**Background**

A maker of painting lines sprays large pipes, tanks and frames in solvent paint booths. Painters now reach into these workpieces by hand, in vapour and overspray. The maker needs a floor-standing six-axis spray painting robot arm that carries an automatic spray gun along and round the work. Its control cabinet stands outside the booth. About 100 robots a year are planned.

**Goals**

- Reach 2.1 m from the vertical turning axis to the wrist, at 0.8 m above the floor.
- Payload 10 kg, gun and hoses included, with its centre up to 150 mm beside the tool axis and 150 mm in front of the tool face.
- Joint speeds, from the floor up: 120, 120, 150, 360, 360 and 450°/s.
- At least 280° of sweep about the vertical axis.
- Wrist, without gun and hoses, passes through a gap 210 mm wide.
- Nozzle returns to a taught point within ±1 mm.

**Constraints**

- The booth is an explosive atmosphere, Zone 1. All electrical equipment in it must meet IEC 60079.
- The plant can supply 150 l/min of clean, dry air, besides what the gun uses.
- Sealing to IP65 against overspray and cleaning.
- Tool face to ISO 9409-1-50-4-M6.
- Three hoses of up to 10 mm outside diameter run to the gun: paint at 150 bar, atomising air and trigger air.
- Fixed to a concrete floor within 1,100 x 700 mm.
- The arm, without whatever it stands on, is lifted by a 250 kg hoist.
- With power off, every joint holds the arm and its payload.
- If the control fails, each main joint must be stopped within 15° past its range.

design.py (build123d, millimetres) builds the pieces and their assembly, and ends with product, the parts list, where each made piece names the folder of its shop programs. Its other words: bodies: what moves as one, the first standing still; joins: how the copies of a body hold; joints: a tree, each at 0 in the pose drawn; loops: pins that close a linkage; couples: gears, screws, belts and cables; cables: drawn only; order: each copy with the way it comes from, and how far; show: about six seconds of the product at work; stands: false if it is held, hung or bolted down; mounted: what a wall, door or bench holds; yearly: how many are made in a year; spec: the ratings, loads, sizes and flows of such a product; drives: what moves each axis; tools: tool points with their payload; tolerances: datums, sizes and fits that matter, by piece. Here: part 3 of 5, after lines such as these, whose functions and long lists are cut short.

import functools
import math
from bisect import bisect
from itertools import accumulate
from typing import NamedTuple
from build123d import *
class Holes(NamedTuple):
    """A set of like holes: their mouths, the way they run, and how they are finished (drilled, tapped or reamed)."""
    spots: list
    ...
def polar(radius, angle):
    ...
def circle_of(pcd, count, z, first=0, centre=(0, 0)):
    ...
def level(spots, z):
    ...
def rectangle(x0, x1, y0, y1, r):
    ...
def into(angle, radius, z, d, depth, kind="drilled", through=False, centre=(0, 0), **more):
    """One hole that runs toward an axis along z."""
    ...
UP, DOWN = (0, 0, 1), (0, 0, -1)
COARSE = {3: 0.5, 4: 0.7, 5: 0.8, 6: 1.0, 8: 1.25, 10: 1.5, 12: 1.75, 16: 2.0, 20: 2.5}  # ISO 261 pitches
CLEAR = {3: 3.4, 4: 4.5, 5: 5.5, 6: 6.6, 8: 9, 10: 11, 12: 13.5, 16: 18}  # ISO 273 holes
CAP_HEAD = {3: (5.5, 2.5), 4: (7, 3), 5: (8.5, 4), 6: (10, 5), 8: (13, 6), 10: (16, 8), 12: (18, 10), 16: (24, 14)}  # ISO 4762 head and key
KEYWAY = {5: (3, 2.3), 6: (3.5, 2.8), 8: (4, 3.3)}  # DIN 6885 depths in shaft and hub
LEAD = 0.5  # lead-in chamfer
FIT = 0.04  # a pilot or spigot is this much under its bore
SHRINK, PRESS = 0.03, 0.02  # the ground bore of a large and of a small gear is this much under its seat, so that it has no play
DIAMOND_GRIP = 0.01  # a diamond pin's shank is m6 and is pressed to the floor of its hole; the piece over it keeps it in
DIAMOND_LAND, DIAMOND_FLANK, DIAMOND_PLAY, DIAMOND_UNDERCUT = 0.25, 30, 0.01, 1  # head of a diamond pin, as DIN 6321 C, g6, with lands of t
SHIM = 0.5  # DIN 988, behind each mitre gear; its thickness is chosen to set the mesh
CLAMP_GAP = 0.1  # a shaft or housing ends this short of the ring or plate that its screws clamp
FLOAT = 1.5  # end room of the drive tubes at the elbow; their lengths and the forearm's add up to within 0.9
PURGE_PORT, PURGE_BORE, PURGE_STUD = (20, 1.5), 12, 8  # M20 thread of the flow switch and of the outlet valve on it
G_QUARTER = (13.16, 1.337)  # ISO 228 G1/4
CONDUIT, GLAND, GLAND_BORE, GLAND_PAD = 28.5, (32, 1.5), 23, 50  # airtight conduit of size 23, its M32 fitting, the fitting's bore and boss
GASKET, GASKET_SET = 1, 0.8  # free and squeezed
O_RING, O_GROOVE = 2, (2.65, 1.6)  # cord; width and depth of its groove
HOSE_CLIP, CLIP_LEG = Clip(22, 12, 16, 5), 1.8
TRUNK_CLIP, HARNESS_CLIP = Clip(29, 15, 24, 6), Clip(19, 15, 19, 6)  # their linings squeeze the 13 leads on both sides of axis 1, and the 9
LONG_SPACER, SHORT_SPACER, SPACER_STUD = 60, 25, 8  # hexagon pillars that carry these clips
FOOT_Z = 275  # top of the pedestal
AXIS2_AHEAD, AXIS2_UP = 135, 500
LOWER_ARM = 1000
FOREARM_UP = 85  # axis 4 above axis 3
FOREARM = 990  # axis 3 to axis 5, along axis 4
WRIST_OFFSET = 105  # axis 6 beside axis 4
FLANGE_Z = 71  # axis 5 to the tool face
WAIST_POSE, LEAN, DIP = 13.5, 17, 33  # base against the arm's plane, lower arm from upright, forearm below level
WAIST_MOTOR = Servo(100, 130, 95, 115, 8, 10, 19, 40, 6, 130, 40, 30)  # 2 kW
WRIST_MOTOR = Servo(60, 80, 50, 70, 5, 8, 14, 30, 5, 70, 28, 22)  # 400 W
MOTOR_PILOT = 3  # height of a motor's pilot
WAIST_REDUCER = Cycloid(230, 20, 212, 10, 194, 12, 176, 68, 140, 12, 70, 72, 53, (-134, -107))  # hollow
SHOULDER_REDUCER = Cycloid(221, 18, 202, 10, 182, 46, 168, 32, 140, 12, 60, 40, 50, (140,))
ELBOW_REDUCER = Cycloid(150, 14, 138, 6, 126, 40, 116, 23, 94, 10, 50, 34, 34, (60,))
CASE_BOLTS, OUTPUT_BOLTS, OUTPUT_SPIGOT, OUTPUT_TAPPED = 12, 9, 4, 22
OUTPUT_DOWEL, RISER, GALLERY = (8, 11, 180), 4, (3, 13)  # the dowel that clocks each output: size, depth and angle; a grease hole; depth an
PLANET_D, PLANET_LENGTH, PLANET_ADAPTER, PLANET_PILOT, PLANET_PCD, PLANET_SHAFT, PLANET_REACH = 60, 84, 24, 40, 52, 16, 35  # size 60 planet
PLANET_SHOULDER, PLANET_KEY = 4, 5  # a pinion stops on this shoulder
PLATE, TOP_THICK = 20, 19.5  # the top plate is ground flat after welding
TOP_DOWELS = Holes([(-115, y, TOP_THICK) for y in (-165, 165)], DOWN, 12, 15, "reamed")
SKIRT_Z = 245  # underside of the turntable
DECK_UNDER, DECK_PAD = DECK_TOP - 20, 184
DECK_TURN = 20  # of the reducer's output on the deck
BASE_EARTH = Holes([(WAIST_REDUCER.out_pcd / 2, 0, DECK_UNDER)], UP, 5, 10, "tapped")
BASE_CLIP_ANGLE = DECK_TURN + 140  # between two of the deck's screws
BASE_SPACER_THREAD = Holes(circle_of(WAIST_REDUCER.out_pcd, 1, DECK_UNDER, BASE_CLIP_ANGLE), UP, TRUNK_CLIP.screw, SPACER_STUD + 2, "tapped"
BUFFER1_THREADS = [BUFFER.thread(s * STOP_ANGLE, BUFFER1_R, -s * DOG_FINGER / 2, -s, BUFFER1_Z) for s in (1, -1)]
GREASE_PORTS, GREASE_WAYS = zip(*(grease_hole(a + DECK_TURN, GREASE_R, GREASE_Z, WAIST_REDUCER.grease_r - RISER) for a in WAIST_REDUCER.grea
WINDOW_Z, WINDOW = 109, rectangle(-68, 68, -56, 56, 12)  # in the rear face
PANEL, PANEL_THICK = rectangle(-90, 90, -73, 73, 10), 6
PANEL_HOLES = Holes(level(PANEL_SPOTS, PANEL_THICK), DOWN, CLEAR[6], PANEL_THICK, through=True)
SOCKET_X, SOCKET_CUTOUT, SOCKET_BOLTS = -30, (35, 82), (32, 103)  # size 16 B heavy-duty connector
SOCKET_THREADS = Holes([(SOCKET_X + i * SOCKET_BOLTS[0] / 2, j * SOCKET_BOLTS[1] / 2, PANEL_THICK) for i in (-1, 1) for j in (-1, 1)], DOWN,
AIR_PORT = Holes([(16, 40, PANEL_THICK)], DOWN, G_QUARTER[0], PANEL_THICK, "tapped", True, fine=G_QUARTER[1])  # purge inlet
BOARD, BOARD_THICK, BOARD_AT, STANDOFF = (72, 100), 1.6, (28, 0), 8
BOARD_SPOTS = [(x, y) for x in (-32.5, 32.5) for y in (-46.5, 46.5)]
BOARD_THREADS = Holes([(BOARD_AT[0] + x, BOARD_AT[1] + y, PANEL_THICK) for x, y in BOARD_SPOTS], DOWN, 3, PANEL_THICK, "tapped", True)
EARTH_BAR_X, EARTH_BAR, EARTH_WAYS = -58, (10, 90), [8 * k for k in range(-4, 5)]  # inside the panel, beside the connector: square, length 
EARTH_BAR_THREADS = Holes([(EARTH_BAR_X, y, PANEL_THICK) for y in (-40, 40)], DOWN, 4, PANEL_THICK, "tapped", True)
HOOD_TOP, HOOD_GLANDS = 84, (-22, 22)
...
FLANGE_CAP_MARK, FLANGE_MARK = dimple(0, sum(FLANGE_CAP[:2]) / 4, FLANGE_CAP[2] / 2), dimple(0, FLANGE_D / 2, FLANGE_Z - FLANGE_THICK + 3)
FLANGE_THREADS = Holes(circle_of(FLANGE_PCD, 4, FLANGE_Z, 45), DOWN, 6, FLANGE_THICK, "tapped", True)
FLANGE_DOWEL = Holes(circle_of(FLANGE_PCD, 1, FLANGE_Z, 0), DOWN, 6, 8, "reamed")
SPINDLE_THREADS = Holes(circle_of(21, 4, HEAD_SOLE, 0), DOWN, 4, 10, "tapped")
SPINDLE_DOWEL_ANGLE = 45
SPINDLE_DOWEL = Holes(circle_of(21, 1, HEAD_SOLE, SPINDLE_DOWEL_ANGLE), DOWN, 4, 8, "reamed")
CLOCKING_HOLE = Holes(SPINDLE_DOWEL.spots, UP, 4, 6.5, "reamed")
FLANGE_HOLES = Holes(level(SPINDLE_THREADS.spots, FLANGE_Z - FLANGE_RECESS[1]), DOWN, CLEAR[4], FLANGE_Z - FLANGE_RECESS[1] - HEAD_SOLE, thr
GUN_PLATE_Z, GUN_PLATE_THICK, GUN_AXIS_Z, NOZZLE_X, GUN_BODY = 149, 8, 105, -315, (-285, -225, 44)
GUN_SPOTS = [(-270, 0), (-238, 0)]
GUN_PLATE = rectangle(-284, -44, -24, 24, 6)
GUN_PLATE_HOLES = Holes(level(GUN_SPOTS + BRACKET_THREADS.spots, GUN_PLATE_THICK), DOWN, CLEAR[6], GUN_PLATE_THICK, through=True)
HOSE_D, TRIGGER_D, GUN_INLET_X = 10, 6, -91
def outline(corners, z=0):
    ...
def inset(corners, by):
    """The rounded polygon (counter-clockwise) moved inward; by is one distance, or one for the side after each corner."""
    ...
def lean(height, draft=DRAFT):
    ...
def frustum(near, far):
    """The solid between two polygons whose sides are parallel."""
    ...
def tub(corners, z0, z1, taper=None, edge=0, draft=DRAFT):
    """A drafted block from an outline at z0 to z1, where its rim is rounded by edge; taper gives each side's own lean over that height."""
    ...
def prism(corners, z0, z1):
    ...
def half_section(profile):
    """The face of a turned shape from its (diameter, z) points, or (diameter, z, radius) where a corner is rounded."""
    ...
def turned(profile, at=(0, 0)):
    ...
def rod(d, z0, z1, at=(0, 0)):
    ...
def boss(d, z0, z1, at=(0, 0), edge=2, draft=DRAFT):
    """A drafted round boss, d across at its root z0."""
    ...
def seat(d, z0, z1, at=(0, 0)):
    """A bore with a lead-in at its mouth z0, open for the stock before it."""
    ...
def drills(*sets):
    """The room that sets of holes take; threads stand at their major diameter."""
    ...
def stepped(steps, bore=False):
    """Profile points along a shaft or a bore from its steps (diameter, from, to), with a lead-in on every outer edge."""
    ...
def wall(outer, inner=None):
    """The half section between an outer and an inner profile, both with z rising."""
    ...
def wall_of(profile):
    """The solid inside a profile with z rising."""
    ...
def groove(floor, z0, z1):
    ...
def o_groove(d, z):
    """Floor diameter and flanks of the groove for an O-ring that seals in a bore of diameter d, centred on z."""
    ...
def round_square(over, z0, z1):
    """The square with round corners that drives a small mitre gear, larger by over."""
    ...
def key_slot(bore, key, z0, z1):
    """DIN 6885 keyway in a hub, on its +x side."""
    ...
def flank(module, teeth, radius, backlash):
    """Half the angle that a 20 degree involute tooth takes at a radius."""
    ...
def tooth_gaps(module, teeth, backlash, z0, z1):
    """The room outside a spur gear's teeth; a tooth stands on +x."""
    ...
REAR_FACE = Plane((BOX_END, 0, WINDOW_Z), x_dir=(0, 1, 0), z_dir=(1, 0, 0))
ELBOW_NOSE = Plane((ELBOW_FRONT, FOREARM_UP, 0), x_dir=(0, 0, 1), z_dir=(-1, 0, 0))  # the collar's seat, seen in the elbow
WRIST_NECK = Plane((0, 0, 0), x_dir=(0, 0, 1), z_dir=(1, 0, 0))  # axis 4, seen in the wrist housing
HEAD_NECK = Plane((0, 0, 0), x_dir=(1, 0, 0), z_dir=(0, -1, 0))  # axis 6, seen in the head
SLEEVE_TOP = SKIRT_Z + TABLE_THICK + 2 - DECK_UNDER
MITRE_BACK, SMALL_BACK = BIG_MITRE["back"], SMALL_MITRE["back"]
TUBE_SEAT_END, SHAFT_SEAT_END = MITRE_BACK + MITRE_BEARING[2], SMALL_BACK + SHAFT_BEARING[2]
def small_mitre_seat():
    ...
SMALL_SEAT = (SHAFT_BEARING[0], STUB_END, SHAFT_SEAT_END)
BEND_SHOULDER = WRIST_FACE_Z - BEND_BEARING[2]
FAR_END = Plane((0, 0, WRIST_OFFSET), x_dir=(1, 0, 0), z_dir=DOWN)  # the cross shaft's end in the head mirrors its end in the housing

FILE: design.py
CROSS_SHAFT_TURNED = stepped([SMALL_SEAT, (SHAFT_COLLAR, SHAFT_SEAT_END, WRIST_OFFSET - SHAFT_SEAT_END), (SHAFT_BEARING[0], WRIST_OFFSET - SHAFT_SEAT_END, WRIST_OFFSET - STUB_END)]), None


def make_cross_shaft():
    with BuildPart() as shaft:
        revolve(wall(*CROSS_SHAFT_TURNED), Axis.Z)
        add([end * cut for end in (Plane.XY, FAR_END) for cut in small_mitre_seat()], mode=Mode.SUBTRACT)
    return shaft.part


def lipped(seal, thick, lip):
    """The bore of a ring that clamps a bearing with its lip and holds a seal against it."""
    return [(lip, 0), (lip, thick - seal[2]), (seal[1], thick - seal[2]), *stepped([(seal[1], 0, thick)], True)[2:]]


RETAINER_TURNED = stepped([(WRIST_D + 1, 0, RETAINER_THICK)]), lipped(BEND_SEAL, RETAINER_THICK, BEND_SEAL[1] - 4)


def make_bearing_retainer():
    with BuildPart() as retainer:
        revolve(wall(*RETAINER_TURNED), Axis.Z)
        add(drills(RETAINER_HOLES, RETAINER_MARK), mode=Mode.SUBTRACT)
    return retainer.part


HEAD_CAP_TURNED = [*stepped([(HEAD_ROOM + CAP_PRESS, -HEAD_CAP[2], 0)])[:2], (HEAD_ROOM + CAP_PRESS, 0), (HEAD_CAP[0], 0), (HEAD_CAP[0], HEAD_CAP[1] - 1), (HEAD_CAP[0] - 10, HEAD_CAP[1])], None


def make_head_cap():
    with BuildPart() as cap:
        revolve(wall(*HEAD_CAP_TURNED), Axis.Z)
        add(drills(PULLER_THREAD), mode=Mode.SUBTRACT)
    return cap.part


TOOL_SPINDLE_TURNED = stepped([(*SMALL_SEAT[:2], SMALL_BACK), (TOOL_SEAL[0], SMALL_BACK, TOOL_BEARINGS_Z), (TOOL_BEARING[0], TOOL_BEARINGS_Z, HEAD_SOLE - CLAMP_GAP), (FLANGE_PILOT[0] - FIT, HEAD_SOLE - CLAMP_GAP, HEAD_SOLE + FLANGE_PILOT[1])]), None


def make_tool_spindle():
    with BuildPart() as spindle:
        revolve(wall(*TOOL_SPINDLE_TURNED), Axis.Z)
        add(small_mitre_seat() + drills(SPINDLE_THREADS, SPINDLE_DOWEL), mode=Mode.SUBTRACT)
    return spindle.part


FLANGE_CAP_TURNED = [(FLANGE_CAP[0], 0), (FLANGE_CAP[1], FLANGE_CAP[2])], lipped(TOOL_SEAL, FLANGE_CAP[2], TOOL_SEAL[1] - 3)


def make_flange_cap():
    with BuildPart() as cap:
        revolve(wall(*FLANGE_CAP_TURNED), Axis.Z)
        add(drills(FLANGE_CAP_HOLES, FLANGE_CAP_MARK), mode=Mode.SUBTRACT)
    return cap.part


TOOL_FLANGE_TURNED = stepped([(TOOL_SEAL[0], HEAD_SOLE, FLANGE_Z - FLANGE_THICK), (FLANGE_D, FLANGE_Z - FLANGE_THICK, FLANGE_Z)]), stepped([(FLANGE_PILOT[0], HEAD_SOLE, FLANGE_Z - FLANGE_RECESS[1]), (FLANGE_RECESS[0], FLANGE_Z - FLANGE_RECESS[1], FLANGE_Z)], True)


def make_tool_flange():
    with BuildPart() as flange:
        revolve(wall(*TOOL_FLANGE_TURNED), Axis.Z)
        add(drills(FLANGE_THREADS, FLANGE_DOWEL, FLANGE_HOLES, CLOCKING_HOLE, FLANGE_MARK), mode=Mode.SUBTRACT)
    return flange.part


# ---- Spur gears


class Spur(NamedTuple):
    """A hobbed gear: module, teeth, where they start and end, bore and key, hub steps (diameter, from, to) before and after the teeth, holes for set screws, where its keyways stand, how tight its bore is, and its backlash."""
    module: float
    teeth: int
    start: float
    end: float
    bore: float
    key: int
    before: list = []
    after: list = []
    screws: tuple = ()
    keyways: tuple = (0,)
    tight: float = 0
    backlash: float = WRIST_BACKLASH

    @property
    def steps(self):
        return [*self.before, (self.module * (self.teeth + 2), self.start, self.end), *self.after]

    @property
    def length(self):
        return self.steps[-1][2]

    @property
    def blank(self):
        return stepped(self.steps), stepped([(self.bore - self.tight, 0, self.length)], True)


def wrist_pinion(wheel_z):
    """Its hub reaches back to the shoulder of its reducer's shaft."""
    hub = wheel_z - PINION_Z
    return Spur(WRIST_MODULE, WRIST_PINION_TEETH, hub, hub + WRIST_FACE, PLANET_SHAFT, PLANET_KEY, [(WRIST_PINION_HUB, 0, hub)], tight=PRESS)


WAIST_SET_SCREW = into(90, WAIST_PINION_HUB[0] / 2, WAIST_FACE + WAIST_PINION_HUB[1] / 2, 6, (WAIST_PINION_HUB[0] - WAIST_MOTOR.shaft) / 2, "tapped", True)
WAIST_PINION = Spur(WAIST_MODULE, WAIST_PINION_TEETH, 0, WAIST_FACE, WAIST_MOTOR.shaft, WAIST_MOTOR.key, after=[(WAIST_PINION_HUB[0], WAIST_FACE, WAIST_FACE + WAIST_PINION_HUB[1])], screws=(WAIST_SET_SCREW,), backlash=WAIST_BACKLASH)
PINION_Z = PLANET_SHOULDER - MOTOR_PLATE_THICK
ROLL_PINION, BEND_PINION = wrist_pinion(ROLL_WHEEL_Z), wrist_pinion(BEND_WHEEL_Z)
ROLL_WHEEL = Spur(WRIST_MODULE, WRIST_TEETH, 0, WRIST_FACE, ROLL_BEARING[0], WHEEL_KEY[0], after=[(ROLL_SEAL[0], WRIST_FACE, ROLL_BEARINGS_Z[0] - ROLL_WHEEL_Z)], screws=(LOCK_HOLES,), keyways=TWO_KEYS, tight=SHRINK)
BEND_TEETH = (BEND_WHEEL_Z - BEND_HUB_Z, BEND_WHEEL_Z - BEND_HUB_Z + WRIST_FACE)
BEND_WHEEL = Spur(WRIST_MODULE, WRIST_TEETH, *BEND_TEETH, TUBE_BEARING[0], WHEEL_KEY[0], [(44, 0, BEND_TEETH[0])], [(MIDDLE_D, BEND_TEETH[1], SPINDLE_END - BEND_HUB_Z)], keyways=TWO_KEYS, tight=SHRINK)


def spur_gear(g):
    with BuildPart() as gear:
        revolve(wall(*g.blank), Axis.Z)
        add(tooth_gaps(g.module, g.teeth, g.backlash, g.start - 1, g.end + 1), mode=Mode.SUBTRACT)
        add([*(key_slot(g.bore, g.key, -1, g.length + 1).rotate(Axis.Z, a) for a in g.keyways), *drills(*g.screws)], mode=Mode.SUBTRACT)
    return gear.part


def make_waist_pinion():
    return spur_gear(WAIST_PINION)


def make_roll_pinion():
    return spur_gear(ROLL_PINION)


def make_bend_pinion():
    return spur_gear(BEND_PINION)


def make_roll_wheel():
    return spur_gear(ROLL_WHEEL)


def make_bend_wheel():
    return spur_gear(BEND_WHEEL)


# ---- Milled and laser-cut pieces


def plate_of(corners, z0, z1, *holes, less=()):
    with BuildPart() as plate:
        extrude(outline(corners, z0), z1 - z0, dir=UP)
        if holes or less:
            add([*drills(*holes), *less], mode=Mode.SUBTRACT)
    return plate.part


DOG_SOLE = rectangle(*DOG_FOOT, (DOG_PLAY - DOG_WIDE) / 2, (DOG_WIDE - DOG_PLAY) / 2, 0)


def make_stop_dog():
    with BuildPart() as dog:
        extrude(Plane.YZ * outline(DOG_SOLE, DOG_SEAT), DOG_FACE - DOG_SEAT, dir=(1, 0, 0))
        extrude(Plane.YZ * outline(DOG_HORN, DOG_FACE), DOG_REACH - DOG_FACE, dir=(1, 0, 0))
        add([prism(rectangle(0, DOG_BACK, -DOG_WIDE, DOG_FOOT[0], 0), -DOG_WIDE, DOG_WIDE), prism(rectangle(DOG_LEDGE[0], DOG_REACH + 1, DOG_LEDGE[1], DOG_WIDE, 0), -DOG_WIDE, DOG_WIDE)], mode=Mode.SUBTRACT)
        add(drills(DOG_HOLES), mode=Mode.SUBTRACT)
    return dog.part


def make_shoulder_stop():
    return plate_of(STOP2, STOP2_TOP, REDUCER2_SEAT, STOP2_HOLES, STOP2_DOWELS._replace(way=DOWN), *BUFFER2_THREADS)


def make_elbow_stop():
    with BuildPart() as stop:
        extrude(outline(STOP3, STOP3_SEAT), STOP3_FLANGE, dir=DOWN)
        extrude(outline(STOP3_STEM, STOP3_SEAT), STOP3_SEAT - STOP3_TOP, dir=DOWN)
        add(drills(STOP3_HOLES, STOP3_DOWELS, STOP3_MARK, *BUFFER3_THREADS), mode=Mode.SUBTRACT)
    return stop.part


def make_zero_pointer():
    return plate_of(POINTER_PROFILE, -POINTER_WIDE / 2, POINTER_WIDE / 2, POINTER_HOLES)


def make_motor_plate():
    return plate_of(inset(MOTOR_PLATE, PLATE_PLAY), -MOTOR_PLATE_THICK, 0, PLATE_HOLES, PLATE_DOWELS, PLANET_HOLES, PLATE_SCREW_HOLES, KEY_PORT, KEY_WAY, less=[seat(PLANET_PILOT, -MOTOR_PLATE_THICK, 1, at) for at in DRIVE_SPOTS])


CUTOUT = rectangle(SOCKET_X - SOCKET_CUTOUT[0] / 2, SOCKET_X + SOCKET_CUTOUT[0] / 2, -SOCKET_CUTOUT[1] / 2, SOCKET_CUTOUT[1] / 2, 2)


def make_connector_panel():
    return plate_of(PANEL, 0, PANEL_THICK, PANEL_HOLES, SOCKET_THREADS, AIR_PORT, BOARD_THREADS, EARTH_BAR_THREADS, less=[prism(CUTOUT, -1, PANEL_THICK + 1)])


def make_gun_plate():
    return plate_of(GUN_PLATE, 0, GUN_PLATE_THICK, GUN_PLATE_HOLES)


GASKETS = {  # outline, opening, screw holes
    "panel": (PANEL, WINDOW, PANEL_HOLES),
    "shoulder": (inset(SHOULDER_RIM, 1), inset(SHOULDER_RIM, COVER_LAND), COVER_HOLES),
    "elbow": (inset(ELBOW_COVER_RIM, 1), inset(ELBOW_COVER_RIM, ELBOW_COVER_LAND + 0.5), ELBOW_COVER_HOLES),
}


def gasket(rim, opening, holes):
    return plate_of(rim, 0, GASKET, holes, less=[prism(opening, -1, GASKET + 1)])


def make_panel_gasket():
    return gasket(*GASKETS["panel"])


def make_shoulder_gasket():
    return gasket(*GASKETS["shoulder"])


def make_elbow_gasket():
    return gasket(*GASKETS["elbow"])


BOARD_HOLES = Holes(level(BOARD_SPOTS, BOARD_THICK), DOWN, 3.2, BOARD_THICK, through=True)


def make_encoder_board():
    return plate_of(rectangle(-BOARD[0] / 2, BOARD[0] / 2, -BOARD[1] / 2, BOARD[1] / 2, 0), 0, BOARD_THICK, BOARD_HOLES)


# ---- Bought: servo motors. The flange face is z = 0, the shaft points to +z


def servo_section(m, z0, z1, notched=True):
    """The square frame with cut corners, notched for its screws."""
    notch = CAP_HEAD[m.bolt][0] + 2
    with BuildPart() as block:
        with BuildSketch(Plane.XY.offset(z0)):
            Rectangle(m.frame, m.frame)
            Circle(m.corner / 2, mode=Mode.INTERSECT)
            with PolarLocations(m.pcd / 2, 4, 45):
                if notched:
                    SlotCenterPoint((notch, 0), (0, 0), notch, mode=Mode.SUBTRACT)
                else:
                    Circle(CLEAR[m.bolt] / 2, mode=Mode.SUBTRACT)
        extrude(amount=z1 - z0)
    return block.part


def shaft_key(shaft, key, z0, z1):
    """A DIN 6885 key as it stands in a shaft, on its +x side."""
    return Plane.YZ.offset(shaft / 2 - KEYWAY[key][0]) * prism(rectangle(-key / 2, key / 2, z0, z1, key / 2 - 0.01), 0, min(key, 7))


def make_stator(m):
    gap = 0.55 * m.frame + 1
    with BuildPart() as stator:
        add([servo_section(m, -m.flange, 0, False), servo_section(m, -m.stator, -m.flange)])
        revolve(wall(stepped([(m.pilot - FIT, -1, MOTOR_PILOT)])), Axis.Z)
        add(wall_of([(m.shaft + 0.1, -m.stator - 1), (m.shaft + 0.1, 11 - m.stator), (gap, 11 - m.stator), (gap, -m.flange - 5), (m.shaft + 0.1, -m.flange - 5), (m.shaft + 0.1, MOTOR_PILOT + 1)]), mode=Mode.SUBTRACT)
    return stator.part


def make_rotor(m):
    disc, tail = -m.stator - m.brake / 2, -m.stator - m.brake - m.encoder / 2
    with BuildPart() as rotor:
        revolve(wall(stepped([(m.shaft, tail, disc - 2), (0.6 * m.frame, disc - 2, disc + 2), (m.shaft, disc + 2, 11.1 - m.stator), (0.55 * m.frame, 11.1 - m.stator, -m.flange - 5.1), (m.shaft, -m.flange - 5.1, m.reach)])), Axis.Z)
        add(shaft_key(m.shaft, m.key, 10, m.reach - 2))
    return rotor.part


def make_brake(m):
    disc = -m.stator - m.brake / 2
    with BuildPart() as brake:
        add(servo_section(m, -m.stator - m.brake, -m.stator))
        add([rod(m.shaft + 1, 0, -m.stator - m.brake - 1), rod(0.6 * m.frame + 2, disc - 2.3, disc + 2.3)], mode=Mode.SUBTRACT)
    return brake.part


def sockets(m):
    """The keyed plugs of the power and the encoder lead: at the side of large motors, at the end of small ones."""
    rear = -m.stator - m.brake - m.encoder
    return [Plane((s * 0.13 * m.frame, m.frame / 2, rear + m.encoder / 2), z_dir=(0, 1, 0)) if m.frame >= 100 else Plane((0, s * 0.18 * m.frame, rear - 7), z_dir=DOWN) for s in (-1, 1)]


def make_encoder(m):
    front = -m.stator - m.brake
    with BuildPart() as encoder:
        add(boss(0.7 * m.frame, front, front - m.encoder, edge=3))
        add([at * wall_of(stepped([(0.17 * m.frame, -0.24 * m.frame, -6), (0.2 * m.frame, -6, 0)])) for at in sockets(m)])
        add(rod(m.shaft + 1, front + 1, front - m.encoder / 2 - 1), mode=Mode.SUBTRACT)
    return encoder.part


# ---- Bought: reducers


def case_holes(r):
    return Holes(circle_of(r.pcd, CASE_BOLTS, r.thick, 15), DOWN, CLEAR[r.bolt], r.thick, through=True)


def output_threads(r):
    return Holes(circle_of(r.out_pcd, OUTPUT_BOLTS, r.face), DOWN, r.out_bolt, OUTPUT_TAPPED, "tapped")


def output_dowel(r):
    return Holes(circle_of(r.out_pcd, 1, r.face, -OUTPUT_DOWEL[2]), DOWN, *OUTPUT_DOWEL[:2], "reamed")


def main_bearing(r, play):
    """The output's outside, with the land that its angular contact bearings hold."""
    return [(r.output + play, -r.sunk - play), (r.output + play, 2 - play), (r.output + 6 + play, 2 - play), (r.output + 6 + play, 10 + play), (r.output + play, 10 + play)]


def make_cycloid_case(r):
    gallery = [] if r is WAIST_REDUCER else [(r.pilot - 2 * GALLERY[0], -r.sunk, GALLERY[1] - r.sunk)]
    with BuildPart() as case:
        revolve(wall(stepped([*gallery, (r.pilot - FIT, gallery[0][2] if gallery else -r.sunk, 0), (r.flange, 0, r.thick), (r.pilot, r.thick, r.face - 2)])), Axis.Z)
        add([wall_of(main_bearing(r, 0.1) + [(r.output + 0.1, r.face)]), groove(*o_groove(r.pilot, -r.sunk / 2)), *drills(case_holes(r))], mode=Mode.SUBTRACT)
    return case.part


def input_land(d, play):
    return [(d + play, -2 - play), (d + 6 + play, -2 - play), (d + 6 + play, 4 + play), (d + play, 4 + play)]


def make_cycloid_output(r):
    hollow = r is WAIST_REDUCER
    bore = [(r.bore + 0.1, -r.sunk - 1), *input_land(r.bore, 0.1), (r.bore + 0.1, 15), *([(SLEEVE_D + 5, 15), (SLEEVE_D + 5, r.face + OUTPUT_SPIGOT + 1)] if hollow else [])]
    with BuildPart() as output:
        revolve(wall(main_bearing(r, 0) + stepped([(r.output, 0, r.face), (r.spigot - FIT, r.face, r.face + OUTPUT_SPIGOT)])[2:]), Axis.Z)
        add([wall_of(bore), *drills(output_threads(r), output_dowel(r))], mode=Mode.SUBTRACT)
        add([rod(RISER, -r.sunk - 1, r.face + 1, (x, -y)) for x, y, _ in r.risers(0)], mode=Mode.SUBTRACT)
    return output.part


def make_input_gear(r, m):
    back = -r.sunk - 5
    with BuildPart() as gear:
        revolve(wall([(r.bore, back), *input_land(r.bore, 0), (r.bore, 14)]), Axis.Z)
        add([seat(m.shaft + FIT, back, -5), key_slot(m.shaft, m.key, back - 1, -5)], mode=Mode.SUBTRACT)
    return gear.part

def make_centre_gear():
    low, high, d = -WAIST_GEAR_Z - WAIST_FACE, -WAIST_GEAR_Z, WAIST_REDUCER.bore
    with BuildPart() as gear:
        revolve(wall([*stepped([(WAIST_MODULE * (WAIST_TEETH + 2), low, high)]), (d, high), *input_land(d, 0), (d, 14)], [(SLEEVE_D + 5, low), (SLEEVE_D + 5, 14)]), Axis.Z)
        add(tooth_gaps(WAIST_MODULE, WAIST_TEETH, WAIST_BACKLASH, low - 1, high + 1), mode=Mode.SUBTRACT)
    return gear.part


PLANET_THREADS = [Holes(circle_of(PLANET_PCD, 4, 0, 45), DOWN, 5, 12, "tapped"), Holes(circle_of(WRIST_MOTOR.pcd, 4, -PLANET_LENGTH, 45), UP, 5, 14, "tapped")]
CARRIER = [(25, -22), (40, -22), (40, -44), (25, -44), (25, -45)][::-1]  # of the planetary reducers; the front face is z = 0


def make_planet_case():
    back = -PLANET_LENGTH
    with BuildPart() as case:
        revolve(wall(stepped([(PLANET_D, back + 1, 0), (PLANET_PILOT - FIT, 0, MOTOR_PILOT)])), Axis.Z)
        add(prism(rectangle(-PLANET_D / 2 - 0.2, PLANET_D / 2 + 0.2, -PLANET_D / 2 - 0.2, PLANET_D / 2 + 0.2, 4), back, back + PLANET_ADAPTER))
        add(wall_of([(WRIST_MOTOR.pilot, back - 1), (WRIST_MOTOR.pilot, back + 4), (25.1, back + 4), (25.1, -50.1), (31.1, -50.1), (31.1, -45.9), (25.1, -45.9), (25.1, -44.1), (40.1, -44.1), (40.1, -21.9), (25.1, -21.9), (25.1, MOTOR_PILOT + 1)]), mode=Mode.SUBTRACT)
        add(drills(*PLANET_THREADS), mode=Mode.SUBTRACT)
    return case.part


def make_planet_input():
    back = 5 - PLANET_LENGTH
    with BuildPart() as sun:
        revolve(wall([(25, back), (25, -50), (31, -50), (31, -46), (25, -46), (25, -45.5)]), Axis.Z)
        add([seat(WRIST_MOTOR.shaft + FIT, back, -52), key_slot(WRIST_MOTOR.shaft, WRIST_MOTOR.key, back - 1, -52)], mode=Mode.SUBTRACT)
    return sun.part


def make_planet_output():
    with BuildPart() as carrier:
        revolve(wall(CARRIER + stepped([(25, 0, PLANET_SHOULDER), (PLANET_SHAFT, PLANET_SHOULDER, PLANET_REACH)])[2:]), Axis.Z)
        add(shaft_key(PLANET_SHAFT, PLANET_KEY, PLANET_SHOULDER + 1, PLANET_REACH - 2))
    return carrier.part


HUB_SET_SCREW = into(90, CARRIER[0][0] / 2, MOTOR_PLATE_THICK / 2, 5, (CARRIER[0][0] - SQUARE) / 2, "tapped", True)  # holds the inner tube's square against the far flat, without play


def make_planet_hollow_output():
    nose, floor = (REAR_APEX + z + MOTOR_PLATE_THICK - FLOAT for z in (SMALL_BACK, STUB_END - LEAD))
    with BuildPart() as carrier:
        revolve(wall(CARRIER + stepped([(25, 0, nose)])[2:]), Axis.Z)
        add(round_square(SQUARE_PLAY, floor, nose + 1), mode=Mode.SUBTRACT)
        chamfer(faces().sort_by(Axis.Z)[-1].inner_wires()[0].edges(), LEAD)
        add(drills(HUB_SET_SCREW), mode=Mode.SUBTRACT)
    return carrier.part


def mitre(teeth, face, bore, front, back, hub, boss, hole):
    """A straight mitre gear with its apex at the origin and a tooth on +x."""
    m, r, h = MITRE_MODULE, MITRE_MODULE * teeth / 2, math.sqrt(0.5)
    inner, end = 1 - face * h / r, back - SHIM
    on_cone = lambda rise, scale=1: (2 * scale * (r + rise * h), scale * (r - rise * h))
    heel, toe = on_cone(-2.2 * m), on_cone(-1.9 * m, inner)
    nose = [(bore + 6, front), (bore + 6, toe[1]), toe] if front < toe[1] else [(toe[0] - 2 * (front - toe[1]), front)]
    radii = [r / h + m * k for k in (-1.25, -0.6, -0.2, 0.2, 0.6, 1.15)]
    side = [(radius, math.radians(180 / teeth * h - flank(m, teeth / h, radius, MITRE_BACKLASH))) for radius in radii]
    gap = [(radius * math.cos(a) - r / h, s * radius * math.sin(a)) for s in (1, -1) for radius, a in side[::s]]
    cutter = frustum(*([Vector(r + rise * h, y, r - rise * h) * scale for rise, y in gap] for scale in (inner - 0.02, 1.05)))
    with BuildPart() as gear:
        revolve(half_section([(0, front), *nose, on_cone(m, inner), on_cone(m), heel, (hub, heel[1]), (hub, end - 1), (boss, end - 1), (boss, end), (0, end)]), Axis.Z)
        add(hole, mode=Mode.SUBTRACT)
        chamfer(faces().sort_by(Axis.Z)[-1].inner_wires()[0].edges(), 0.4)
        add([cutter.rotate(Axis.Z, 360 * (k + 0.5) / teeth) for k in range(teeth)], mode=Mode.SUBTRACT)
    return gear.part


def make_large_mitre():
    bore, half = BIG_MITRE["bore"] - SHRINK, MITRE_FLATS / 2
    return mitre(*BIG_MITRE.values(), rod(bore, 0, MITRE_BACK) & prism(rectangle(-half, half, -bore, bore, 0), 0, MITRE_BACK))


def make_small_mitre():
    return mitre(*SMALL_MITRE.values(), round_square(-PRESS, 0, SMALL_BACK))


# ---- Bought: bearings and seals, standing on z = 0


def ring_of(profile):
    with BuildPart() as ring:
        revolve(half_section(profile), Axis.Z)
    return ring.part


def make_bearing_ring(size, outer, raceway=True, short=0):
    """Without a raceway, the rollers are left undrawn."""
    bore, od, wide = size
    pitch, ball = (bore + od) / 2, (od - bore) / 4
    low, high = (pitch + 0.6 * ball, od) if outer else (bore, pitch - 0.6 * ball)
    if not raceway:
        low, high = (pitch - 2, od) if outer else (bore, pitch - 2.2)
    with BuildPart() as ring:
        with BuildSketch(Plane.XZ):
            with Locations(((low + high) / 4, wide / 2)):
                Rectangle((high - low) / 2, wide - 2 * short)
            chamfer(vertices(), 0.3)
            if raceway:
                with Locations((pitch / 2, wide / 2)):
                    Circle(0.52 * ball, mode=Mode.SUBTRACT)
        revolve(axis=Axis.Z)
    return ring.part


def make_balls(size):
    bore, od, wide = size
    pitch, ball = (bore + od) / 2, (od - bore) / 4
    with BuildPart() as balls:
        add(turned([(pitch + s * 0.35 * ball, wide / 2 + z * ball) for s, z in ((-1, -0.2), (1, -0.2), (1, 0.6), (-1, 0.6))]))  # cage
        with Locations((0, 0, wide / 2)), PolarLocations(pitch / 2, round(1.8 * pitch / ball)):
            Sphere(ball / 2)
    return balls.part


ROLLER, ROLLER_ENDS, ROLLER_LEAN, ROLLER_TAPER, ROLLERS = 4.8, (4, 14.5), 10, 0.9, 32  # of the roll bearings, whose cone has its back on z = 0


def taper_race(side, z):
    """Diameter and height of a point on the cup's raceway (1), the cone's (-1), or the rollers' axes (0)."""
    bore, od, wide = ROLL_BEARING
    return (bore + od) / 2 + 1.5 + side * ROLLER - 2 * (z - wide / 2) * math.tan(math.radians(ROLLER_LEAN + side * ROLLER_TAPER)), z


def make_taper_cup():
    _, od, wide = ROLL_BEARING
    return ring_of([taper_race(1, 3), *stepped([(od, 3, wide)]), taper_race(1, wide)])


def make_taper_cone():
    (bore, _, wide), back, front = ROLL_BEARING, taper_race(-1, ROLLER_ENDS[0] - 0.5), taper_race(-1, ROLLER_ENDS[1] + 0.5)
    return ring_of([*stepped([(bore, 0, wide)], True)[::-1], (back[0] + 4, 0), (back[0] + 4, back[1]), back, front, (front[0] + 1.5, front[1]), (front[0] + 1.5, wide)])


def make_taper_rollers():
    big, small = (Vector(d / 2, 0, z) for d, z in (taper_race(0, z) for z in ROLLER_ENDS))
    radii = [(taper_race(1, z)[0] - taper_race(-1, z)[0]) / 4 * math.cos(math.radians(ROLLER_LEAN)) - 0.05 for z in ROLLER_ENDS]
    roller = Solid.make_cone(*radii, (small - big).length, Plane(big, z_dir=small - big))
    with BuildPart() as rollers:
        add(turned([(taper_race(0, z)[0] + out, z) for z, out in ((5.5, 1), (5.5, 2.6), (13, 2.6), (13, 1))]))  # cage
        add([roller.rotate(Axis.Z, 360 * k / ROLLERS) for k in range(ROLLERS)])
    return rollers.part


def make_seal(size):
    """DIN 3760 type A; the lip faces +z."""
    shaft, od, wide = size
    room = od - shaft
    lip = [(0.93, 0), (1, 0.1), (1, 0.9), (0.93, 1), (0.74, 1), (0.74, 0.28), (0.45, 0.28), (0.45, 0.6), (0.55, 0.75), (0.45, 0.95), (0.3, 0.95), (0, 0.72), (0.25, 0.28), (0.28, 0)]
    return ring_of([(shaft + a * room, b * wide) for a, b in lip])


def o_ring_bore(sealed):
    return round(sealed - 2 * O_GROOVE[1])


def make_o_ring(sealed):
    with BuildPart() as ring:
        Torus((o_ring_bore(sealed) + O_RING) / 2, O_RING / 2)
    return ring.part


# ---- Bought: fasteners. A cap screw's origin is under its head, any other screw's at its top; the shank points to -z


def hexagon(across, z0, z1):
    return prism([(*polar(across / math.sqrt(3), 60 * k), 0) for k in range(6)], z0, z1)


def shank(d, length):
    return [(0, -length), (d - 1.2 * min(COARSE[d], 1), -length), (d, 0.6 * min(COARSE[d], 1) - length)]


@functools.cache
def make_cap_screw(d, length):
    head, key = CAP_HEAD[d]
    with BuildPart() as screw:
        revolve(half_section([*shank(d, length), (d, 0), (head, 0), (head, 0.9 * d), (0.9 * head, d), (0, d)]), Axis.Z)
        add(hexagon(key, 0.45 * d, d + 1), mode=Mode.SUBTRACT)
    return screw.part


def make_countersunk_screw(d, length):
    with BuildPart() as screw:
        revolve(half_section([*shank(d, length), (d, -0.62 * d), (2.24 * d, 0), (0, 0)]), Axis.Z)
        add(hexagon(0.6 * d, -0.44 * d, 1), mode=Mode.SUBTRACT)
    return screw.part


def make_set_screw(d, length):
    with BuildPart() as screw:
        revolve(half_section([*shank(d, length), (d, 0), (0, 0)]), Axis.Z)
        add(hexagon(d / 2, -0.39 * length, 1), mode=Mode.SUBTRACT)
    return screw.part


def make_washer(bore, od, thick):
    return ring_of([(bore, 0), (od, 0), (od, thick), (bore, thick)])


def make_dowel(d, length):
    return ring_of([(0, 0), (0.8 * d, 0), (d, 0.1 * d), (d, length - 0.1 * d), (0.8 * d, length), (0, length)])


def make_diamond_pin(d, length, root):
    """The shank is pressed in up to the head's root; the head bears only on two lands, toward +y and -y."""
    land = DIAMOND_LAND * d / 2
    waist = land + lean(d / 2, DIAMOND_FLANK)
    relief = [(land, -d / 2, 0), (d, -d / 2, 0), (d, d / 2, 0), (land, d / 2, 0), (waist, 0, 0)]
    with BuildPart() as pin:
        add(make_dowel(d + DIAMOND_GRIP, root))
        add(rod(0.7 * d, root, root + DIAMOND_UNDERCUT))
        add(Pos(0, 0, root + DIAMOND_UNDERCUT) * make_dowel(d - DIAMOND_PLAY, length - root - DIAMOND_UNDERCUT))
        add([prism(relief, root, length + 1).rotate(Axis.Z, a) for a in (0, 180)], mode=Mode.SUBTRACT)
    return pin.part


def make_key(size):
    wide, high, length = size
    with BuildPart() as key:
        extrude(Plane.YZ * outline(rectangle(-wide / 2, wide / 2, 0, length, 0)), high, dir=(1, 0, 0))
    return key.part


def make_standoff(d, across, high, stud_length, deep):
    with BuildPart() as standoff:
        add([hexagon(across, 0, high), rod(d, -stud_length, 0)])
        add(rod(d, high - deep, high), mode=Mode.SUBTRACT)
    return standoff.part


BOARD_STANDOFF = (3, 5.5, STANDOFF, 6, 6)
SPACERS = {name: (TRUNK_CLIP.screw, 10, high, SPACER_STUD, 14) for name, high in (("Long spacer", LONG_SPACER), ("Short spacer", SHORT_SPACER))}


def make_buffer(b):
    return ring_of([*shank(b.stud, b.length), (b.stud, 0), (b.d, 0), (b.d, b.high, 3), (0, b.high)])


# ---- Bought: fittings, connector, valve and gun


def fitting(thread, deep, across, high, top, bore=0):
    """A threaded fitting: stud below z = 0, hexagon above it, then a turned top of (diameter, z) points."""
    with BuildPart() as part:
        add([rod(thread, -deep, 0), hexagon(across, 0, high), wall_of(top)])
        if bore:
            add(rod(bore, -deep - 1, top[-1][1] + 1), mode=Mode.SUBTRACT)
    return part.part


GLAND_HIGH, GLAND_SOCKET = 36, 14


def make_conduit_fitting():
    with BuildPart() as part:
        add(fitting(GLAND[0], 8, 40, 8, [(35, 8), (35, 12), (38, 12), (38, GLAND_HIGH - 2), (35, GLAND_HIGH)], GLAND_BORE))
        add(rod(CONDUIT + 0.2, GLAND_SOCKET, GLAND_HIGH), mode=Mode.SUBTRACT)
        fillet(faces().sort_by(Axis.Z)[0].inner_wires()[0].edges(), 3)  # the leads bend over this mouth
    return part.part


def make_flush_plug():
    """DIN 906; its taper isn't drawn."""
    with BuildPart() as plug:
        revolve(half_section([*shank(10, 8), (10, -0.6), (8.8, 0), (0, 0)]), Axis.Z)
        add(hexagon(5, -4, 1), mode=Mode.SUBTRACT)
    return plug.part


def make_grease_nipple():
    return fitting(10, 5.5, 11, 3, [(5, 3), (5, 6), (6.5, 7.5), (4.5, 10.5)], 2)


def make_grease_plug():
    return fitting(10, 8, 14, 5, [(12, 5), (11, 5.5)])


PUSH_IN = {6: (16, 11.8, 16.5, 19, 2, 4.5), 8: (16, 13.8, 18.5, 21, 2.5, 6), 10: (17, 16.8, 21, 24, 3, 7.5)}  # by tube: hexagon, body, its height, the collar's top, the tube's stop, orifice


def make_air_fitting(tube):
    across, d, high, top, stop, orifice = PUSH_IN[tube]
    with BuildPart() as part:
        add(fitting(G_QUARTER[0], 7, across, 5.5, [(d, 5.5), (d, high - 0.6), (d - 1.2, high), (tube + 1.9, high), (tube + 1.9, high + 1.1), (tube + 4, high + 1.1), (tube + 4, top)], orifice))
        add(rod(tube + 0.2, stop, top), mode=Mode.SUBTRACT)
    return part.part


FLOW_BODY, FLOW_HEX, FLOW_LEAD = 30, 5, 25  # a cube over its hexagon; the cable entry's end from its middle
FLOW_MIDDLE = FLOW_HEX + FLOW_BODY / 2
FLOW_PORT = Holes([(FLOW_BODY / 2, 0, FLOW_MIDDLE)], (-1, 0, 0), PURGE_PORT[0], PURGE_STUD + 2, "tapped", fine=PURGE_PORT[1])
FLOW_ENTRY = Plane((0, 0, FLOW_MIDDLE), z_dir=(0, 1, 0))


def make_flow_switch():
    """The air comes in by the swivel stud and leaves along +x; the flap and its contact stay undrawn."""
    half = FLOW_BODY / 2
    with BuildPart() as switch:
        add([rod(PURGE_PORT[0], -PURGE_STUD, 0), hexagon(27, 0, FLOW_HEX), prism(rectangle(-half, half, -half, half, 2), FLOW_HEX, FLOW_HEX + FLOW_BODY)])
        add(FLOW_ENTRY * wall_of(stepped([(12, 0, FLOW_LEAD)])))
        add(drills(FLOW_PORT), mode=Mode.SUBTRACT)
        add(rod(PURGE_BORE, -PURGE_STUD - 1, FLOW_MIDDLE + PURGE_BORE / 4), mode=Mode.SUBTRACT)
    return switch.part


def make_purge_outlet():
    """The air leaves by four ports under the hood, out of the overspray; the check disc stays undrawn."""
    with BuildPart() as vent:
        add(fitting(PURGE_PORT[0], PURGE_STUD, 24, 6, [(18, 6), (18, 22)], PURGE_BORE))
        add([Plane((0, 0, 17), z_dir=across) * rod(7, -10, 10) for across in ((1, 0, 0), (0, 1, 0))], mode=Mode.SUBTRACT)
        add(turned([(0, 22), (24, 22), (24, 10), (27, 10), (27, 24, 2), (0, 24)]))
    return vent.part


LUG_PALM, LUG_TUBE, LUG_END, LUG_WASHER = (8.5, 1.7), (4.8, 3.1), 15.75, (5.3, 10, 0.6)


def make_earth_lug():
    """The screw stands at the origin, the wire leaves along +x."""
    (wide, thick), (d, bore) = LUG_PALM, LUG_TUBE
    tube = Plane((0, 0, d / 2), z_dir=(1, 0, 0))
    with BuildPart() as lug:
        extrude(outline([(-wide / 2, -wide / 2, 4), (8, -wide / 2, 2), (8, wide / 2, 2), (-wide / 2, wide / 2, 4)]), thick)
        add(tube * rod(d - 0.1, 6, LUG_END))
        add([rod(5.3, -1, d), tube * rod(bore, LUG_END - 7, LUG_END)], mode=Mode.SUBTRACT)
    return lug.part


EARTH_BAR_HOLES = Holes([(0, y, EARTH_BAR[0]) for _, y, _ in EARTH_BAR_THREADS.spots], DOWN, CLEAR[4], EARTH_BAR[0], through=True)


def make_earth_bar():
    """The wires go in from above; their screws stand on the -x side."""
    square, length = EARTH_BAR
    with BuildPart() as bar:
        extrude(outline(rectangle(-square / 2, square / 2, -length / 2, length / 2, 0)), square)
        add([Plane((0, y, square / 2), z_dir=(-1, 0, 0)) * rod(5.5, 0, square / 2 + 2.5) for y in EARTH_WAYS])
        add([*drills(EARTH_BAR_HOLES), *(rod(4.2, 1, square, (0, y)) for y in EARTH_WAYS)], mode=Mode.SUBTRACT)
    return bar.part


def make_pressure_switch():
    return fitting(G_QUARTER[0], 9, 22, 10, [(21, 10), (21, 38), (12, 42), (12, 50)])


SOCKET_BODY, SOCKET_HIGH, SOCKET_FOOT, INSERT_DEEP = rectangle(-21.5, 21.5, -46.5, 46.5, 4), 28, 4, 20
SOCKET_HOLES = Holes([(x - SOCKET_X, y, SOCKET_FOOT) for x, y, _ in SOCKET_THREADS.spots], DOWN, CLEAR[4], SOCKET_FOOT, through=True)


def make_socket():
    with BuildPart() as socket:
        extrude(outline(rectangle(-22.5, 22.5, -57.5, 57.5, 3)), SOCKET_FOOT)
        add([prism(SOCKET_BODY, 1, SOCKET_HIGH), prism(rectangle(-17, 17, -40, 40, 3), -INSERT_DEEP, 1)])
        add([prism(rectangle(-25, 25, s * 30 - 6, s * 30 + 6, 1), 12, SOCKET_HIGH) for s in (-1, 1)])  # locking levers
        add(drills(SOCKET_HOLES), mode=Mode.SUBTRACT)
    return socket.part


def make_hood():
    with BuildPart() as hood:
        add(tub(SOCKET_BODY, SOCKET_HIGH, HOOD_TOP - PANEL_THICK, edge=2, draft=1))
        add([Pos(0, y, HOOD_TOP - PANEL_THICK - 1) * fitting(20, 2, 29, 8, [(25, 8), (25, 11), (29, 11), (29, 22), (22, 27)]) for y in HOOD_GLANDS])
    return hood.part


def make_p_clip(c):
    """The screw stands at the origin; hoses or leads run along y, toward -x of it."""
    with BuildPart() as clip:
        with BuildSketch(Plane.XZ):
            with Locations((-c.reach, c.rise)):
                Circle(c.rise - 0.1)
            with Locations((-c.reach, 0)):
                Rectangle(c.reach + c.screw + 1, CLIP_LEG, align=Align.MIN)
            with Locations((-c.reach, c.rise)):
                Circle(c.bore / 2, mode=Mode.SUBTRACT)
        extrude(amount=c.wide / 2, both=True)
        add([rod(c.screw + 0.3, -1, 20), rod(CAP_HEAD[c.screw][0] + 1, CLIP_LEG, 30)], mode=Mode.SUBTRACT)
    return clip.part


def make_sleeve_bush():
    """Its rim lies on z = 0, its ribbed shank points to -z; the ribs aren't drawn."""
    rim, high = BUSH_RIM
    return ring_of([(BUSH_BORE, -BUSH_DEEP, 1), (SLEEVE_BORE - 2 * LEAD, -BUSH_DEEP), (SLEEVE_BORE + FIT, 2 - BUSH_DEEP), (SLEEVE_BORE + FIT, 0), (rim, 0), (rim, high, 1), (BUSH_BORE, high, 4)])


VALVE_LEAD = (-14, 42, 13)
VALVE_HOLES = Holes([(0, s * VALVE_SCREWS / 2, VALVE_HIGH) for s in (-1, 1)], DOWN, CLEAR[4], VALVE_HIGH, through=True)


def make_valve():
    with BuildPart() as valve:
        extrude(outline(rectangle(-9, 9, -22, 22, 1)), VALVE_HIGH)
        add(prism(rectangle(-11, 11, 22, 56, 3), 1, VALVE_HIGH + 1))  # coil
        add(Plane(VALVE_LEAD, z_dir=(1, 0, 0)) * rod(7, 0, 4))  # its cable entry
        add(drills(VALVE_HOLES), mode=Mode.SUBTRACT)
    return valve.part


GUN_THREADS = Holes(level(GUN_SPOTS, GUN_PLATE_Z), DOWN, 6, 14, "tapped")
GUN_LINE, BARREL = Plane((0, 0, GUN_AXIS_Z), x_dir=(0, 1, 0), z_dir=(1, 0, 0)), (34, -190, -114)
FILTER_STUD = (20, 1.5, 10)  # thread, pitch, length
PAINT_WAY = 3  # the gun's needle, piston and tip and the filter's mesh stay undrawn
GUN_PORTS = Holes([(GUN_BODY[1] - 3, y, GUN_PLATE_Z - 11) for y in (11, -11)], (-1, 0, 0), G_QUARTER[0], 8, "tapped", fine=G_QUARTER[1])  # atomising and trigger air
FILTER_INLET = Holes([(GUN_INLET_X, 0, GUN_AXIS_Z)], (-1, 0, 0), G_QUARTER[0], 11, "tapped", fine=G_QUARTER[1])
SWIVEL, FERRULE = 14, (15, 16, 42)  # the paint elbow's middle above its seat; its swaged sleeve and that sleeve's ends


def make_gun():
    front, rear, wide = GUN_BODY
    with BuildPart() as gun:
        add([prism(rectangle(front, rear, -wide / 2, wide / 2, 4), GUN_AXIS_Z - wide / 2, GUN_AXIS_Z + wide / 2), prism(rectangle(front + 5, rear - 3, 1 - wide / 2, wide / 2 - 1, 1), GUN_AXIS_Z, GUN_PLATE_Z)])
        add(GUN_LINE * wall_of(stepped([(12, NOZZLE_X, NOZZLE_X + 8), (26, NOZZLE_X + 8, NOZZLE_X + 16), (36, NOZZLE_X + 16, front + 2), (38, front + 2, BARREL[1])])))  # nozzle, air cap and piston
        add([*drills(GUN_THREADS, GUN_PORTS), GUN_LINE * rod(FILTER_STUD[0], BARREL[1] - FILTER_STUD[2] - 2, BARREL[1] + 1), GUN_LINE * rod(PAINT_WAY, NOZZLE_X - 1, BARREL[1])], mode=Mode.SUBTRACT)
    return gun.part


def make_gun_filter():
    with BuildPart() as barrel:
        add(GUN_LINE * wall_of(stepped([(FILTER_STUD[0], BARREL[1] - FILTER_STUD[2], BARREL[1]), BARREL, (24, BARREL[2], GUN_INLET_X)])))
        add([GUN_LINE * rod(PAINT_WAY, BARREL[1] - FILTER_STUD[2] - 1, GUN_INLET_X + 1), *drills(FILTER_INLET)], mode=Mode.SUBTRACT)
    return barrel.part


SWIVEL_ARM = Plane((0, 0, SWIVEL), z_dir=(1, 0, 0))


def make_paint_elbow():
    """The stud points to -z, the hose leaves along +x."""
    d, start, end = FERRULE
    with BuildPart() as elbow:
        add(fitting(G_QUARTER[0], 10, 19, 6, stepped([(17, 0, SWIVEL + 8)])))
        add(SWIVEL_ARM * wall_of(stepped([(11, 0, start), (d, start, end)])))
        add([rod(PAINT_WAY + 1, -11, SWIVEL + 3), SWIVEL_ARM * rod(PAINT_WAY, 0, end), SWIVEL_ARM * rod(HOSE_D + 0.2, start + 4, end)], mode=Mode.SUBTRACT)
    return elbow.part



FLIP = Rot(180, 0, 0)
AT_BASE = Pos(0, 0, FOOT_Z) * Rot(0, 0, WAIST_POSE)
AT_PANEL = AT_BASE * Location(REAR_FACE) * Pos(0, 0, GASKET_SET)
AT_SOCKET, AT_BOARD = AT_PANEL * Pos(SOCKET_X, 0, PANEL_THICK), AT_PANEL * Pos(*BOARD_AT, -STANDOFF) * FLIP
AT_EARTH_BAR = AT_PANEL * Pos(EARTH_BAR_X, 0, 0) * FLIP
AT_TOP_PLATE, AT_SLEEVE = AT_BASE * Pos(0, 0, -TOP_THICK), AT_BASE * Pos(0, 0, DECK_UNDER)
AT_TABLE = Pos(0, 0, FOOT_Z + SKIRT_Z)
AT_DOG, AT_POINTER = (AT_TABLE * Rot(0, 0, a) * Rot(90, 0, 0) for a in (DOG_ANGLE, POINTER_ANGLE))
AT_SHOULDER = Pos(-AXIS2_AHEAD, 0, FOOT_Z + AXIS2_UP) * Rot(90, 0, 0)
AT_ARM = AT_SHOULDER * Rot(0, 0, 90 - LEAN)
AT_ELBOW = AT_ARM * Pos(LOWER_ARM, 0) * Rot(0, 0, LEAN - 90 + DIP)
AT_NOSE = AT_ELBOW * Location(ELBOW_NOSE)
AT_WRIST = AT_ELBOW * Pos(-FOREARM, FOREARM_UP)
AT_NECK = AT_WRIST * Location(WRIST_NECK)
AT_BEND = AT_WRIST * Rot(0, 0, -DIP)
AT_HEAD = AT_BEND * Pos(0, 0, WRIST_OFFSET)
AT_TOOL = AT_HEAD * Location(HEAD_NECK)
AT_SHOULDER_COVER, AT_ELBOW_COVER = AT_SHOULDER * Pos(0, 0, SHOULDER_FACE + GASKET_SET), AT_ELBOW * Pos(0, 0, ELBOW_FACE + GASKET_SET)
AT_CAPS = [AT_ARM * Pos(*at, ARM_FAR) * FLIP for _, at, _ in HUBS]
AT_GLANDS = [AT_SHOULDER * Pos(GLAND2_THREAD.spots[0]) * FLIP, *(cap * Pos(0, 0, CAP_HEIGHT) for cap in AT_CAPS), AT_ELBOW * Pos(GLAND3_THREAD.spots[0]) * FLIP]
AT_STOP3 = AT_ELBOW * Rot(0, 0, STOP3_ANGLE)
AT_PAINT_ELBOW = AT_TOOL * Location(GUN_LINE) * Pos(0, 0, GUN_INLET_X)
AT_LUGS = [AT_BASE * Pos(BASE_EARTH.spots[0]) * FLIP, AT_ARM * Pos(ARM_EARTH.spots[0]) * FLIP, AT_ELBOW * Pos(ELBOW_EARTH.spots[0]) * Rot(0, 0, 100)]
AT_RETAINER, AT_FLANGE_CAP, AT_GUN_PLATE = AT_WRIST * Pos(0, 0, WRIST_FACE_Z), AT_TOOL * Pos(0, 0, HEAD_SOLE), AT_TOOL * Pos(0, 0, GUN_PLATE_Z)

# Drives
AT_CASE1, AT_OUTPUT1 = AT_TABLE * Rot(0, 0, MOTOR1_ANGLE) * FLIP, AT_BASE * Pos(0, 0, SKIRT_Z) * Rot(0, 0, DECK_TURN) * FLIP
AT_CASE2, AT_OUTPUT2 = (link * Pos(0, 0, REDUCER2_SEAT) * FLIP for link in (AT_SHOULDER, AT_ARM))
AT_CASE3, AT_OUTPUT3 = (link * Pos(0, 0, REDUCER3_SEAT) * FLIP for link in (AT_ELBOW, AT_ARM * Pos(LOWER_ARM, 0)))
AT_WAIST_PINION = AT_TABLE * Rot(0, 0, MOTOR1_ANGLE) * Pos(WAIST_CENTRES, 0, WAIST_GEAR_Z)
AT_MOTOR1 = AT_WAIST_PINION * Pos(0, 0, TABLE_THICK - WAIST_GEAR_Z) * FLIP
AT_MOTOR2 = AT_SHOULDER * Pos(0, 0, MOTOR2_SEAT) * FLIP
AT_MOTOR3 = AT_ELBOW * Pos(0, 0, MOTOR3_SEAT) * Rot(0, 0, -90) * FLIP
AT_PLANETS = [AT_NOSE * Pos(*at, -MOTOR_PLATE_THICK) for at in DRIVE_SPOTS]
AT_MOTOR4, AT_MOTOR5, AT_MOTOR6 = (planet * Pos(0, 0, -PLANET_LENGTH) for planet in AT_PLANETS)
IN_MESH = [Rot(0, 0, a * (1 + WRIST_TEETH / WRIST_PINION_TEETH) + 180 / WRIST_PINION_TEETH) for a in DRIVE_ANGLES]
AT_PINIONS = [AT_NOSE * Pos(*at, PINION_Z) * turn for at, turn in zip(DRIVE_SPOTS, IN_MESH)]
AT_REAR = AT_NOSE * Pos(0, 0, REAR_APEX)
AT_MIDDLE, AT_INNER = AT_NECK * Rot(0, 0, DIP + 180 / BIG_MITRE["teeth"]), AT_NECK * Rot(0, 0, DIP)
AT_CROSS = AT_BEND * Rot(0, 0, 180 / SMALL_MITRE["teeth"])
AT_SMALL_MITRES = [AT_INNER, AT_CROSS, AT_CROSS * Location(FAR_END), AT_TOOL]
AT_SHAFT_BEARINGS = [at * Pos(0, 0, SMALL_BACK) for at in AT_SMALL_MITRES[:3]]  # the inner tube's rear end runs in its reducer
AT_WHEEL_KEYS = [AT_NOSE * Rot(0, 0, a) * Pos(shaft / 2 - KEYWAY[key[0]][0], 0, z) for shaft, key, z in (ROLL_KEYS, BEND_KEYS) for a in TWO_KEYS]
AT_TUBE_BEARING, AT_MITRE_BEARING = AT_NOSE * Pos(0, 0, SPINDLE_END), AT_MIDDLE * Pos(0, 0, MITRE_BACK)  # the rear one floats, the front one locates
AT_ROLL_BEARINGS = [AT_NOSE * Pos(0, 0, ROLL_BEARINGS_Z[0]), AT_NOSE * Pos(0, 0, ROLL_BEARINGS_Z[1] + ROLL_BEARING[2]) * FLIP]
AT_TOOL_BEARINGS = [AT_TOOL * Pos(0, 0, TOOL_BEARINGS_Z + k * TOOL_BEARING[2]) for k in range(2)]
AT_BEND_BEARING = AT_WRIST * Pos(0, 0, BEND_SHOULDER)
AT_CLIPS = [
    *(AT_NOSE * Rot(0, 0, CLIP_ANGLE) * Location(Plane((r, 0, z), x_dir=(0, 1, 0), z_dir=(1, 0, math.tan(slope)))) for r, z, slope in ((COLLAR_CLIP_R, COLLAR_CLIP_Z, COLLAR_SLOPE), (TUBE_D / 2, TUBE_CLIP_Z, 0))),
    *(AT_ARM * Location(Plane(at, x_dir=(0, -1, 0), z_dir=DOWN)) for at in ARM_CLIP_THREADS.spots),
]
AT_VALVE = AT_NOSE * Location(Plane((0, TUBE_D / 2, VALVE_Z), x_dir=(-1, 0, 0), z_dir=(0, 1, 0)))

AT_LONG_SPACERS = [AT_BASE * Pos(BASE_SPACER_THREAD.spots[0]) * Rot(0, 0, BASE_CLIP_ANGLE + 180) * FLIP, AT_ELBOW * Pos(ELBOW_SPACER_THREAD.spots[0]) * Rot(0, 0, ELBOW_CLIP_ANGLE)]
AT_SHORT_SPACERS = [AT_SHOULDER * Pos(at) * Rot(0, 0, a) for at, a in zip(SHOULDER_SPACER_THREADS.spots, (0, 180))]
AT_TRUNK_CLIPS = [AT_LONG_SPACERS[0] * Pos(0, 0, LONG_SPACER), AT_SHORT_SPACERS[0] * Pos(0, 0, SHORT_SPACER)]
AT_HARNESS_CLIPS = [AT_SHORT_SPACERS[1] * Pos(0, 0, SHORT_SPACER), *(AT_ARM * Pos(at) * Rot(0, 0, -90) for at in INNER_CLIP_THREADS.spots), AT_LONG_SPACERS[1] * Pos(0, 0, LONG_SPACER)]
AT_BUSHES = [AT_SLEEVE * Pos(0, 0, -SLEEVE_FLANGE[1]) * FLIP, AT_SLEEVE * Pos(0, 0, SLEEVE_TOP)]


def heads(link, *sets, far=False, lift=0):
    """Where the screws of sets of holes stand: at the mouths, or at the far ends."""
    return [link * Location(Plane(Vector(p) + Vector(h.way) * (h.depth + lift if far else (h.counterbore or (0, 0))[1] - lift), z_dir=Vector(h.way) * (1 if far else -1))) for h in sets for p in h.spots]


def motor_screws(at, m):
    return [at * Pos(p) * FLIP for p in circle_of(m.pcd, 4, -m.flange, 45)]


AT_FLOW_SWITCH = AT_ELBOW * Location(Plane(OUTLET3_THREAD.spots[0], x_dir=Vector(OUTLET3_THREAD.way).cross(Vector(*polar(1, REAR_WALL + 90))), z_dir=-Vector(OUTLET3_THREAD.way)))  # its outlet faces the far side
AT_OUTLET = heads(AT_FLOW_SWITCH, FLOW_PORT)[0]
AT_NIPPLES = heads(AT_BASE, GREASE_PORTS[0]) + heads(AT_ELBOW, GREASE3[0])
AT_FLUSH_PLUGS = [place for link, *ports in ((AT_SHOULDER, GREASE2[0]), (AT_ARM, *HUB_PORTS), (AT_NOSE, *COLLAR_PORTS), (AT_WRIST, *WRIST_PORTS), (AT_HEAD, HEAD_GREASE[0]), (AT_HEAD * Pos(0, 0, HEAD_CAP_Z), PULLER_THREAD)) for place in heads(link, *ports, lift=-LEAD)]
AT_BUFFERS, AT_LARGE_BUFFERS = heads(AT_BASE, *BUFFER1_THREADS) + heads(AT_STOP3, *BUFFER3_THREADS), heads(AT_SHOULDER, *BUFFER2_THREADS)
AT_SWITCH, AT_GUN_PORTS = heads(AT_ELBOW, SWITCH_THREAD)[0], heads(AT_TOOL, GUN_PORTS)
AT_KEY_PLUG, AT_HUB_SET_SCREW = heads(AT_NOSE, KEY_PORT, lift=-LEAD)[0], heads(AT_PLANETS[2], HUB_SET_SCREW, lift=6 - HUB_SET_SCREW.depth)[0]
AT_LOCK_SCREWS = heads(AT_NOSE, LOCK_THREADS)[2::4]


def bottomed(link, holes, angle=0):
    """Where a diamond pin stands in the last hole of a set."""
    return heads(link, holes, lift=-holes.depth)[-1] * Rot(0, 0, angle)


DIAMOND_PINS = {  # size, length, length of the shank, grams, places
    "Turntable diamond pin": (8, 24, TABLE_DOWELS.depth, 7.8, [bottomed(AT_TABLE, TABLE_DOWELS, TABLE_DOWEL_ANGLE)]),
    "Plate diamond pin": (6, 21, COLLAR_DOWELS.depth, 3.8, [bottomed(AT_NOSE, COLLAR_DOWELS)]),
    "Wrist dowel": (4, 14, BEND_DOWEL.depth, 1.2, [bottomed(AT_BEND, BEND_DOWEL), bottomed(AT_TOOL, SPINDLE_DOWEL, SPINDLE_DOWEL_ANGLE)]),
    "Output dowel": (8, 21, OUTPUT_DOWEL[1], 6.8, [bottomed(at, output_dowel(r)) for at, r in ((AT_OUTPUT1, WAIST_REDUCER), (AT_OUTPUT2, SHOULDER_REDUCER), (AT_OUTPUT3, ELBOW_REDUCER))]),
}
DOWELS = {  # size, length, places
    "Foot dowel": (12, 30, heads(AT_TOP_PLATE, TOP_DOWELS, lift=-15)),
    "Turntable dowel": (8, 20, heads(AT_TABLE, TABLE_DOWELS, lift=-10)[:1]),
    "Shoulder stop dowel": (12, 30, heads(AT_SHOULDER, STOP2_DOWELS, lift=-15)),
    "Elbow stop dowel": (8, 20, heads(AT_ELBOW, PAD3_DOWELS, lift=-10)),
    "Plate dowel": (6, 20, heads(AT_NOSE, COLLAR_DOWELS, lift=-9)[:1]),
    "Bracket dowel": (6, 12, heads(AT_TOOL, FLANGE_DOWEL, lift=-7)),
}
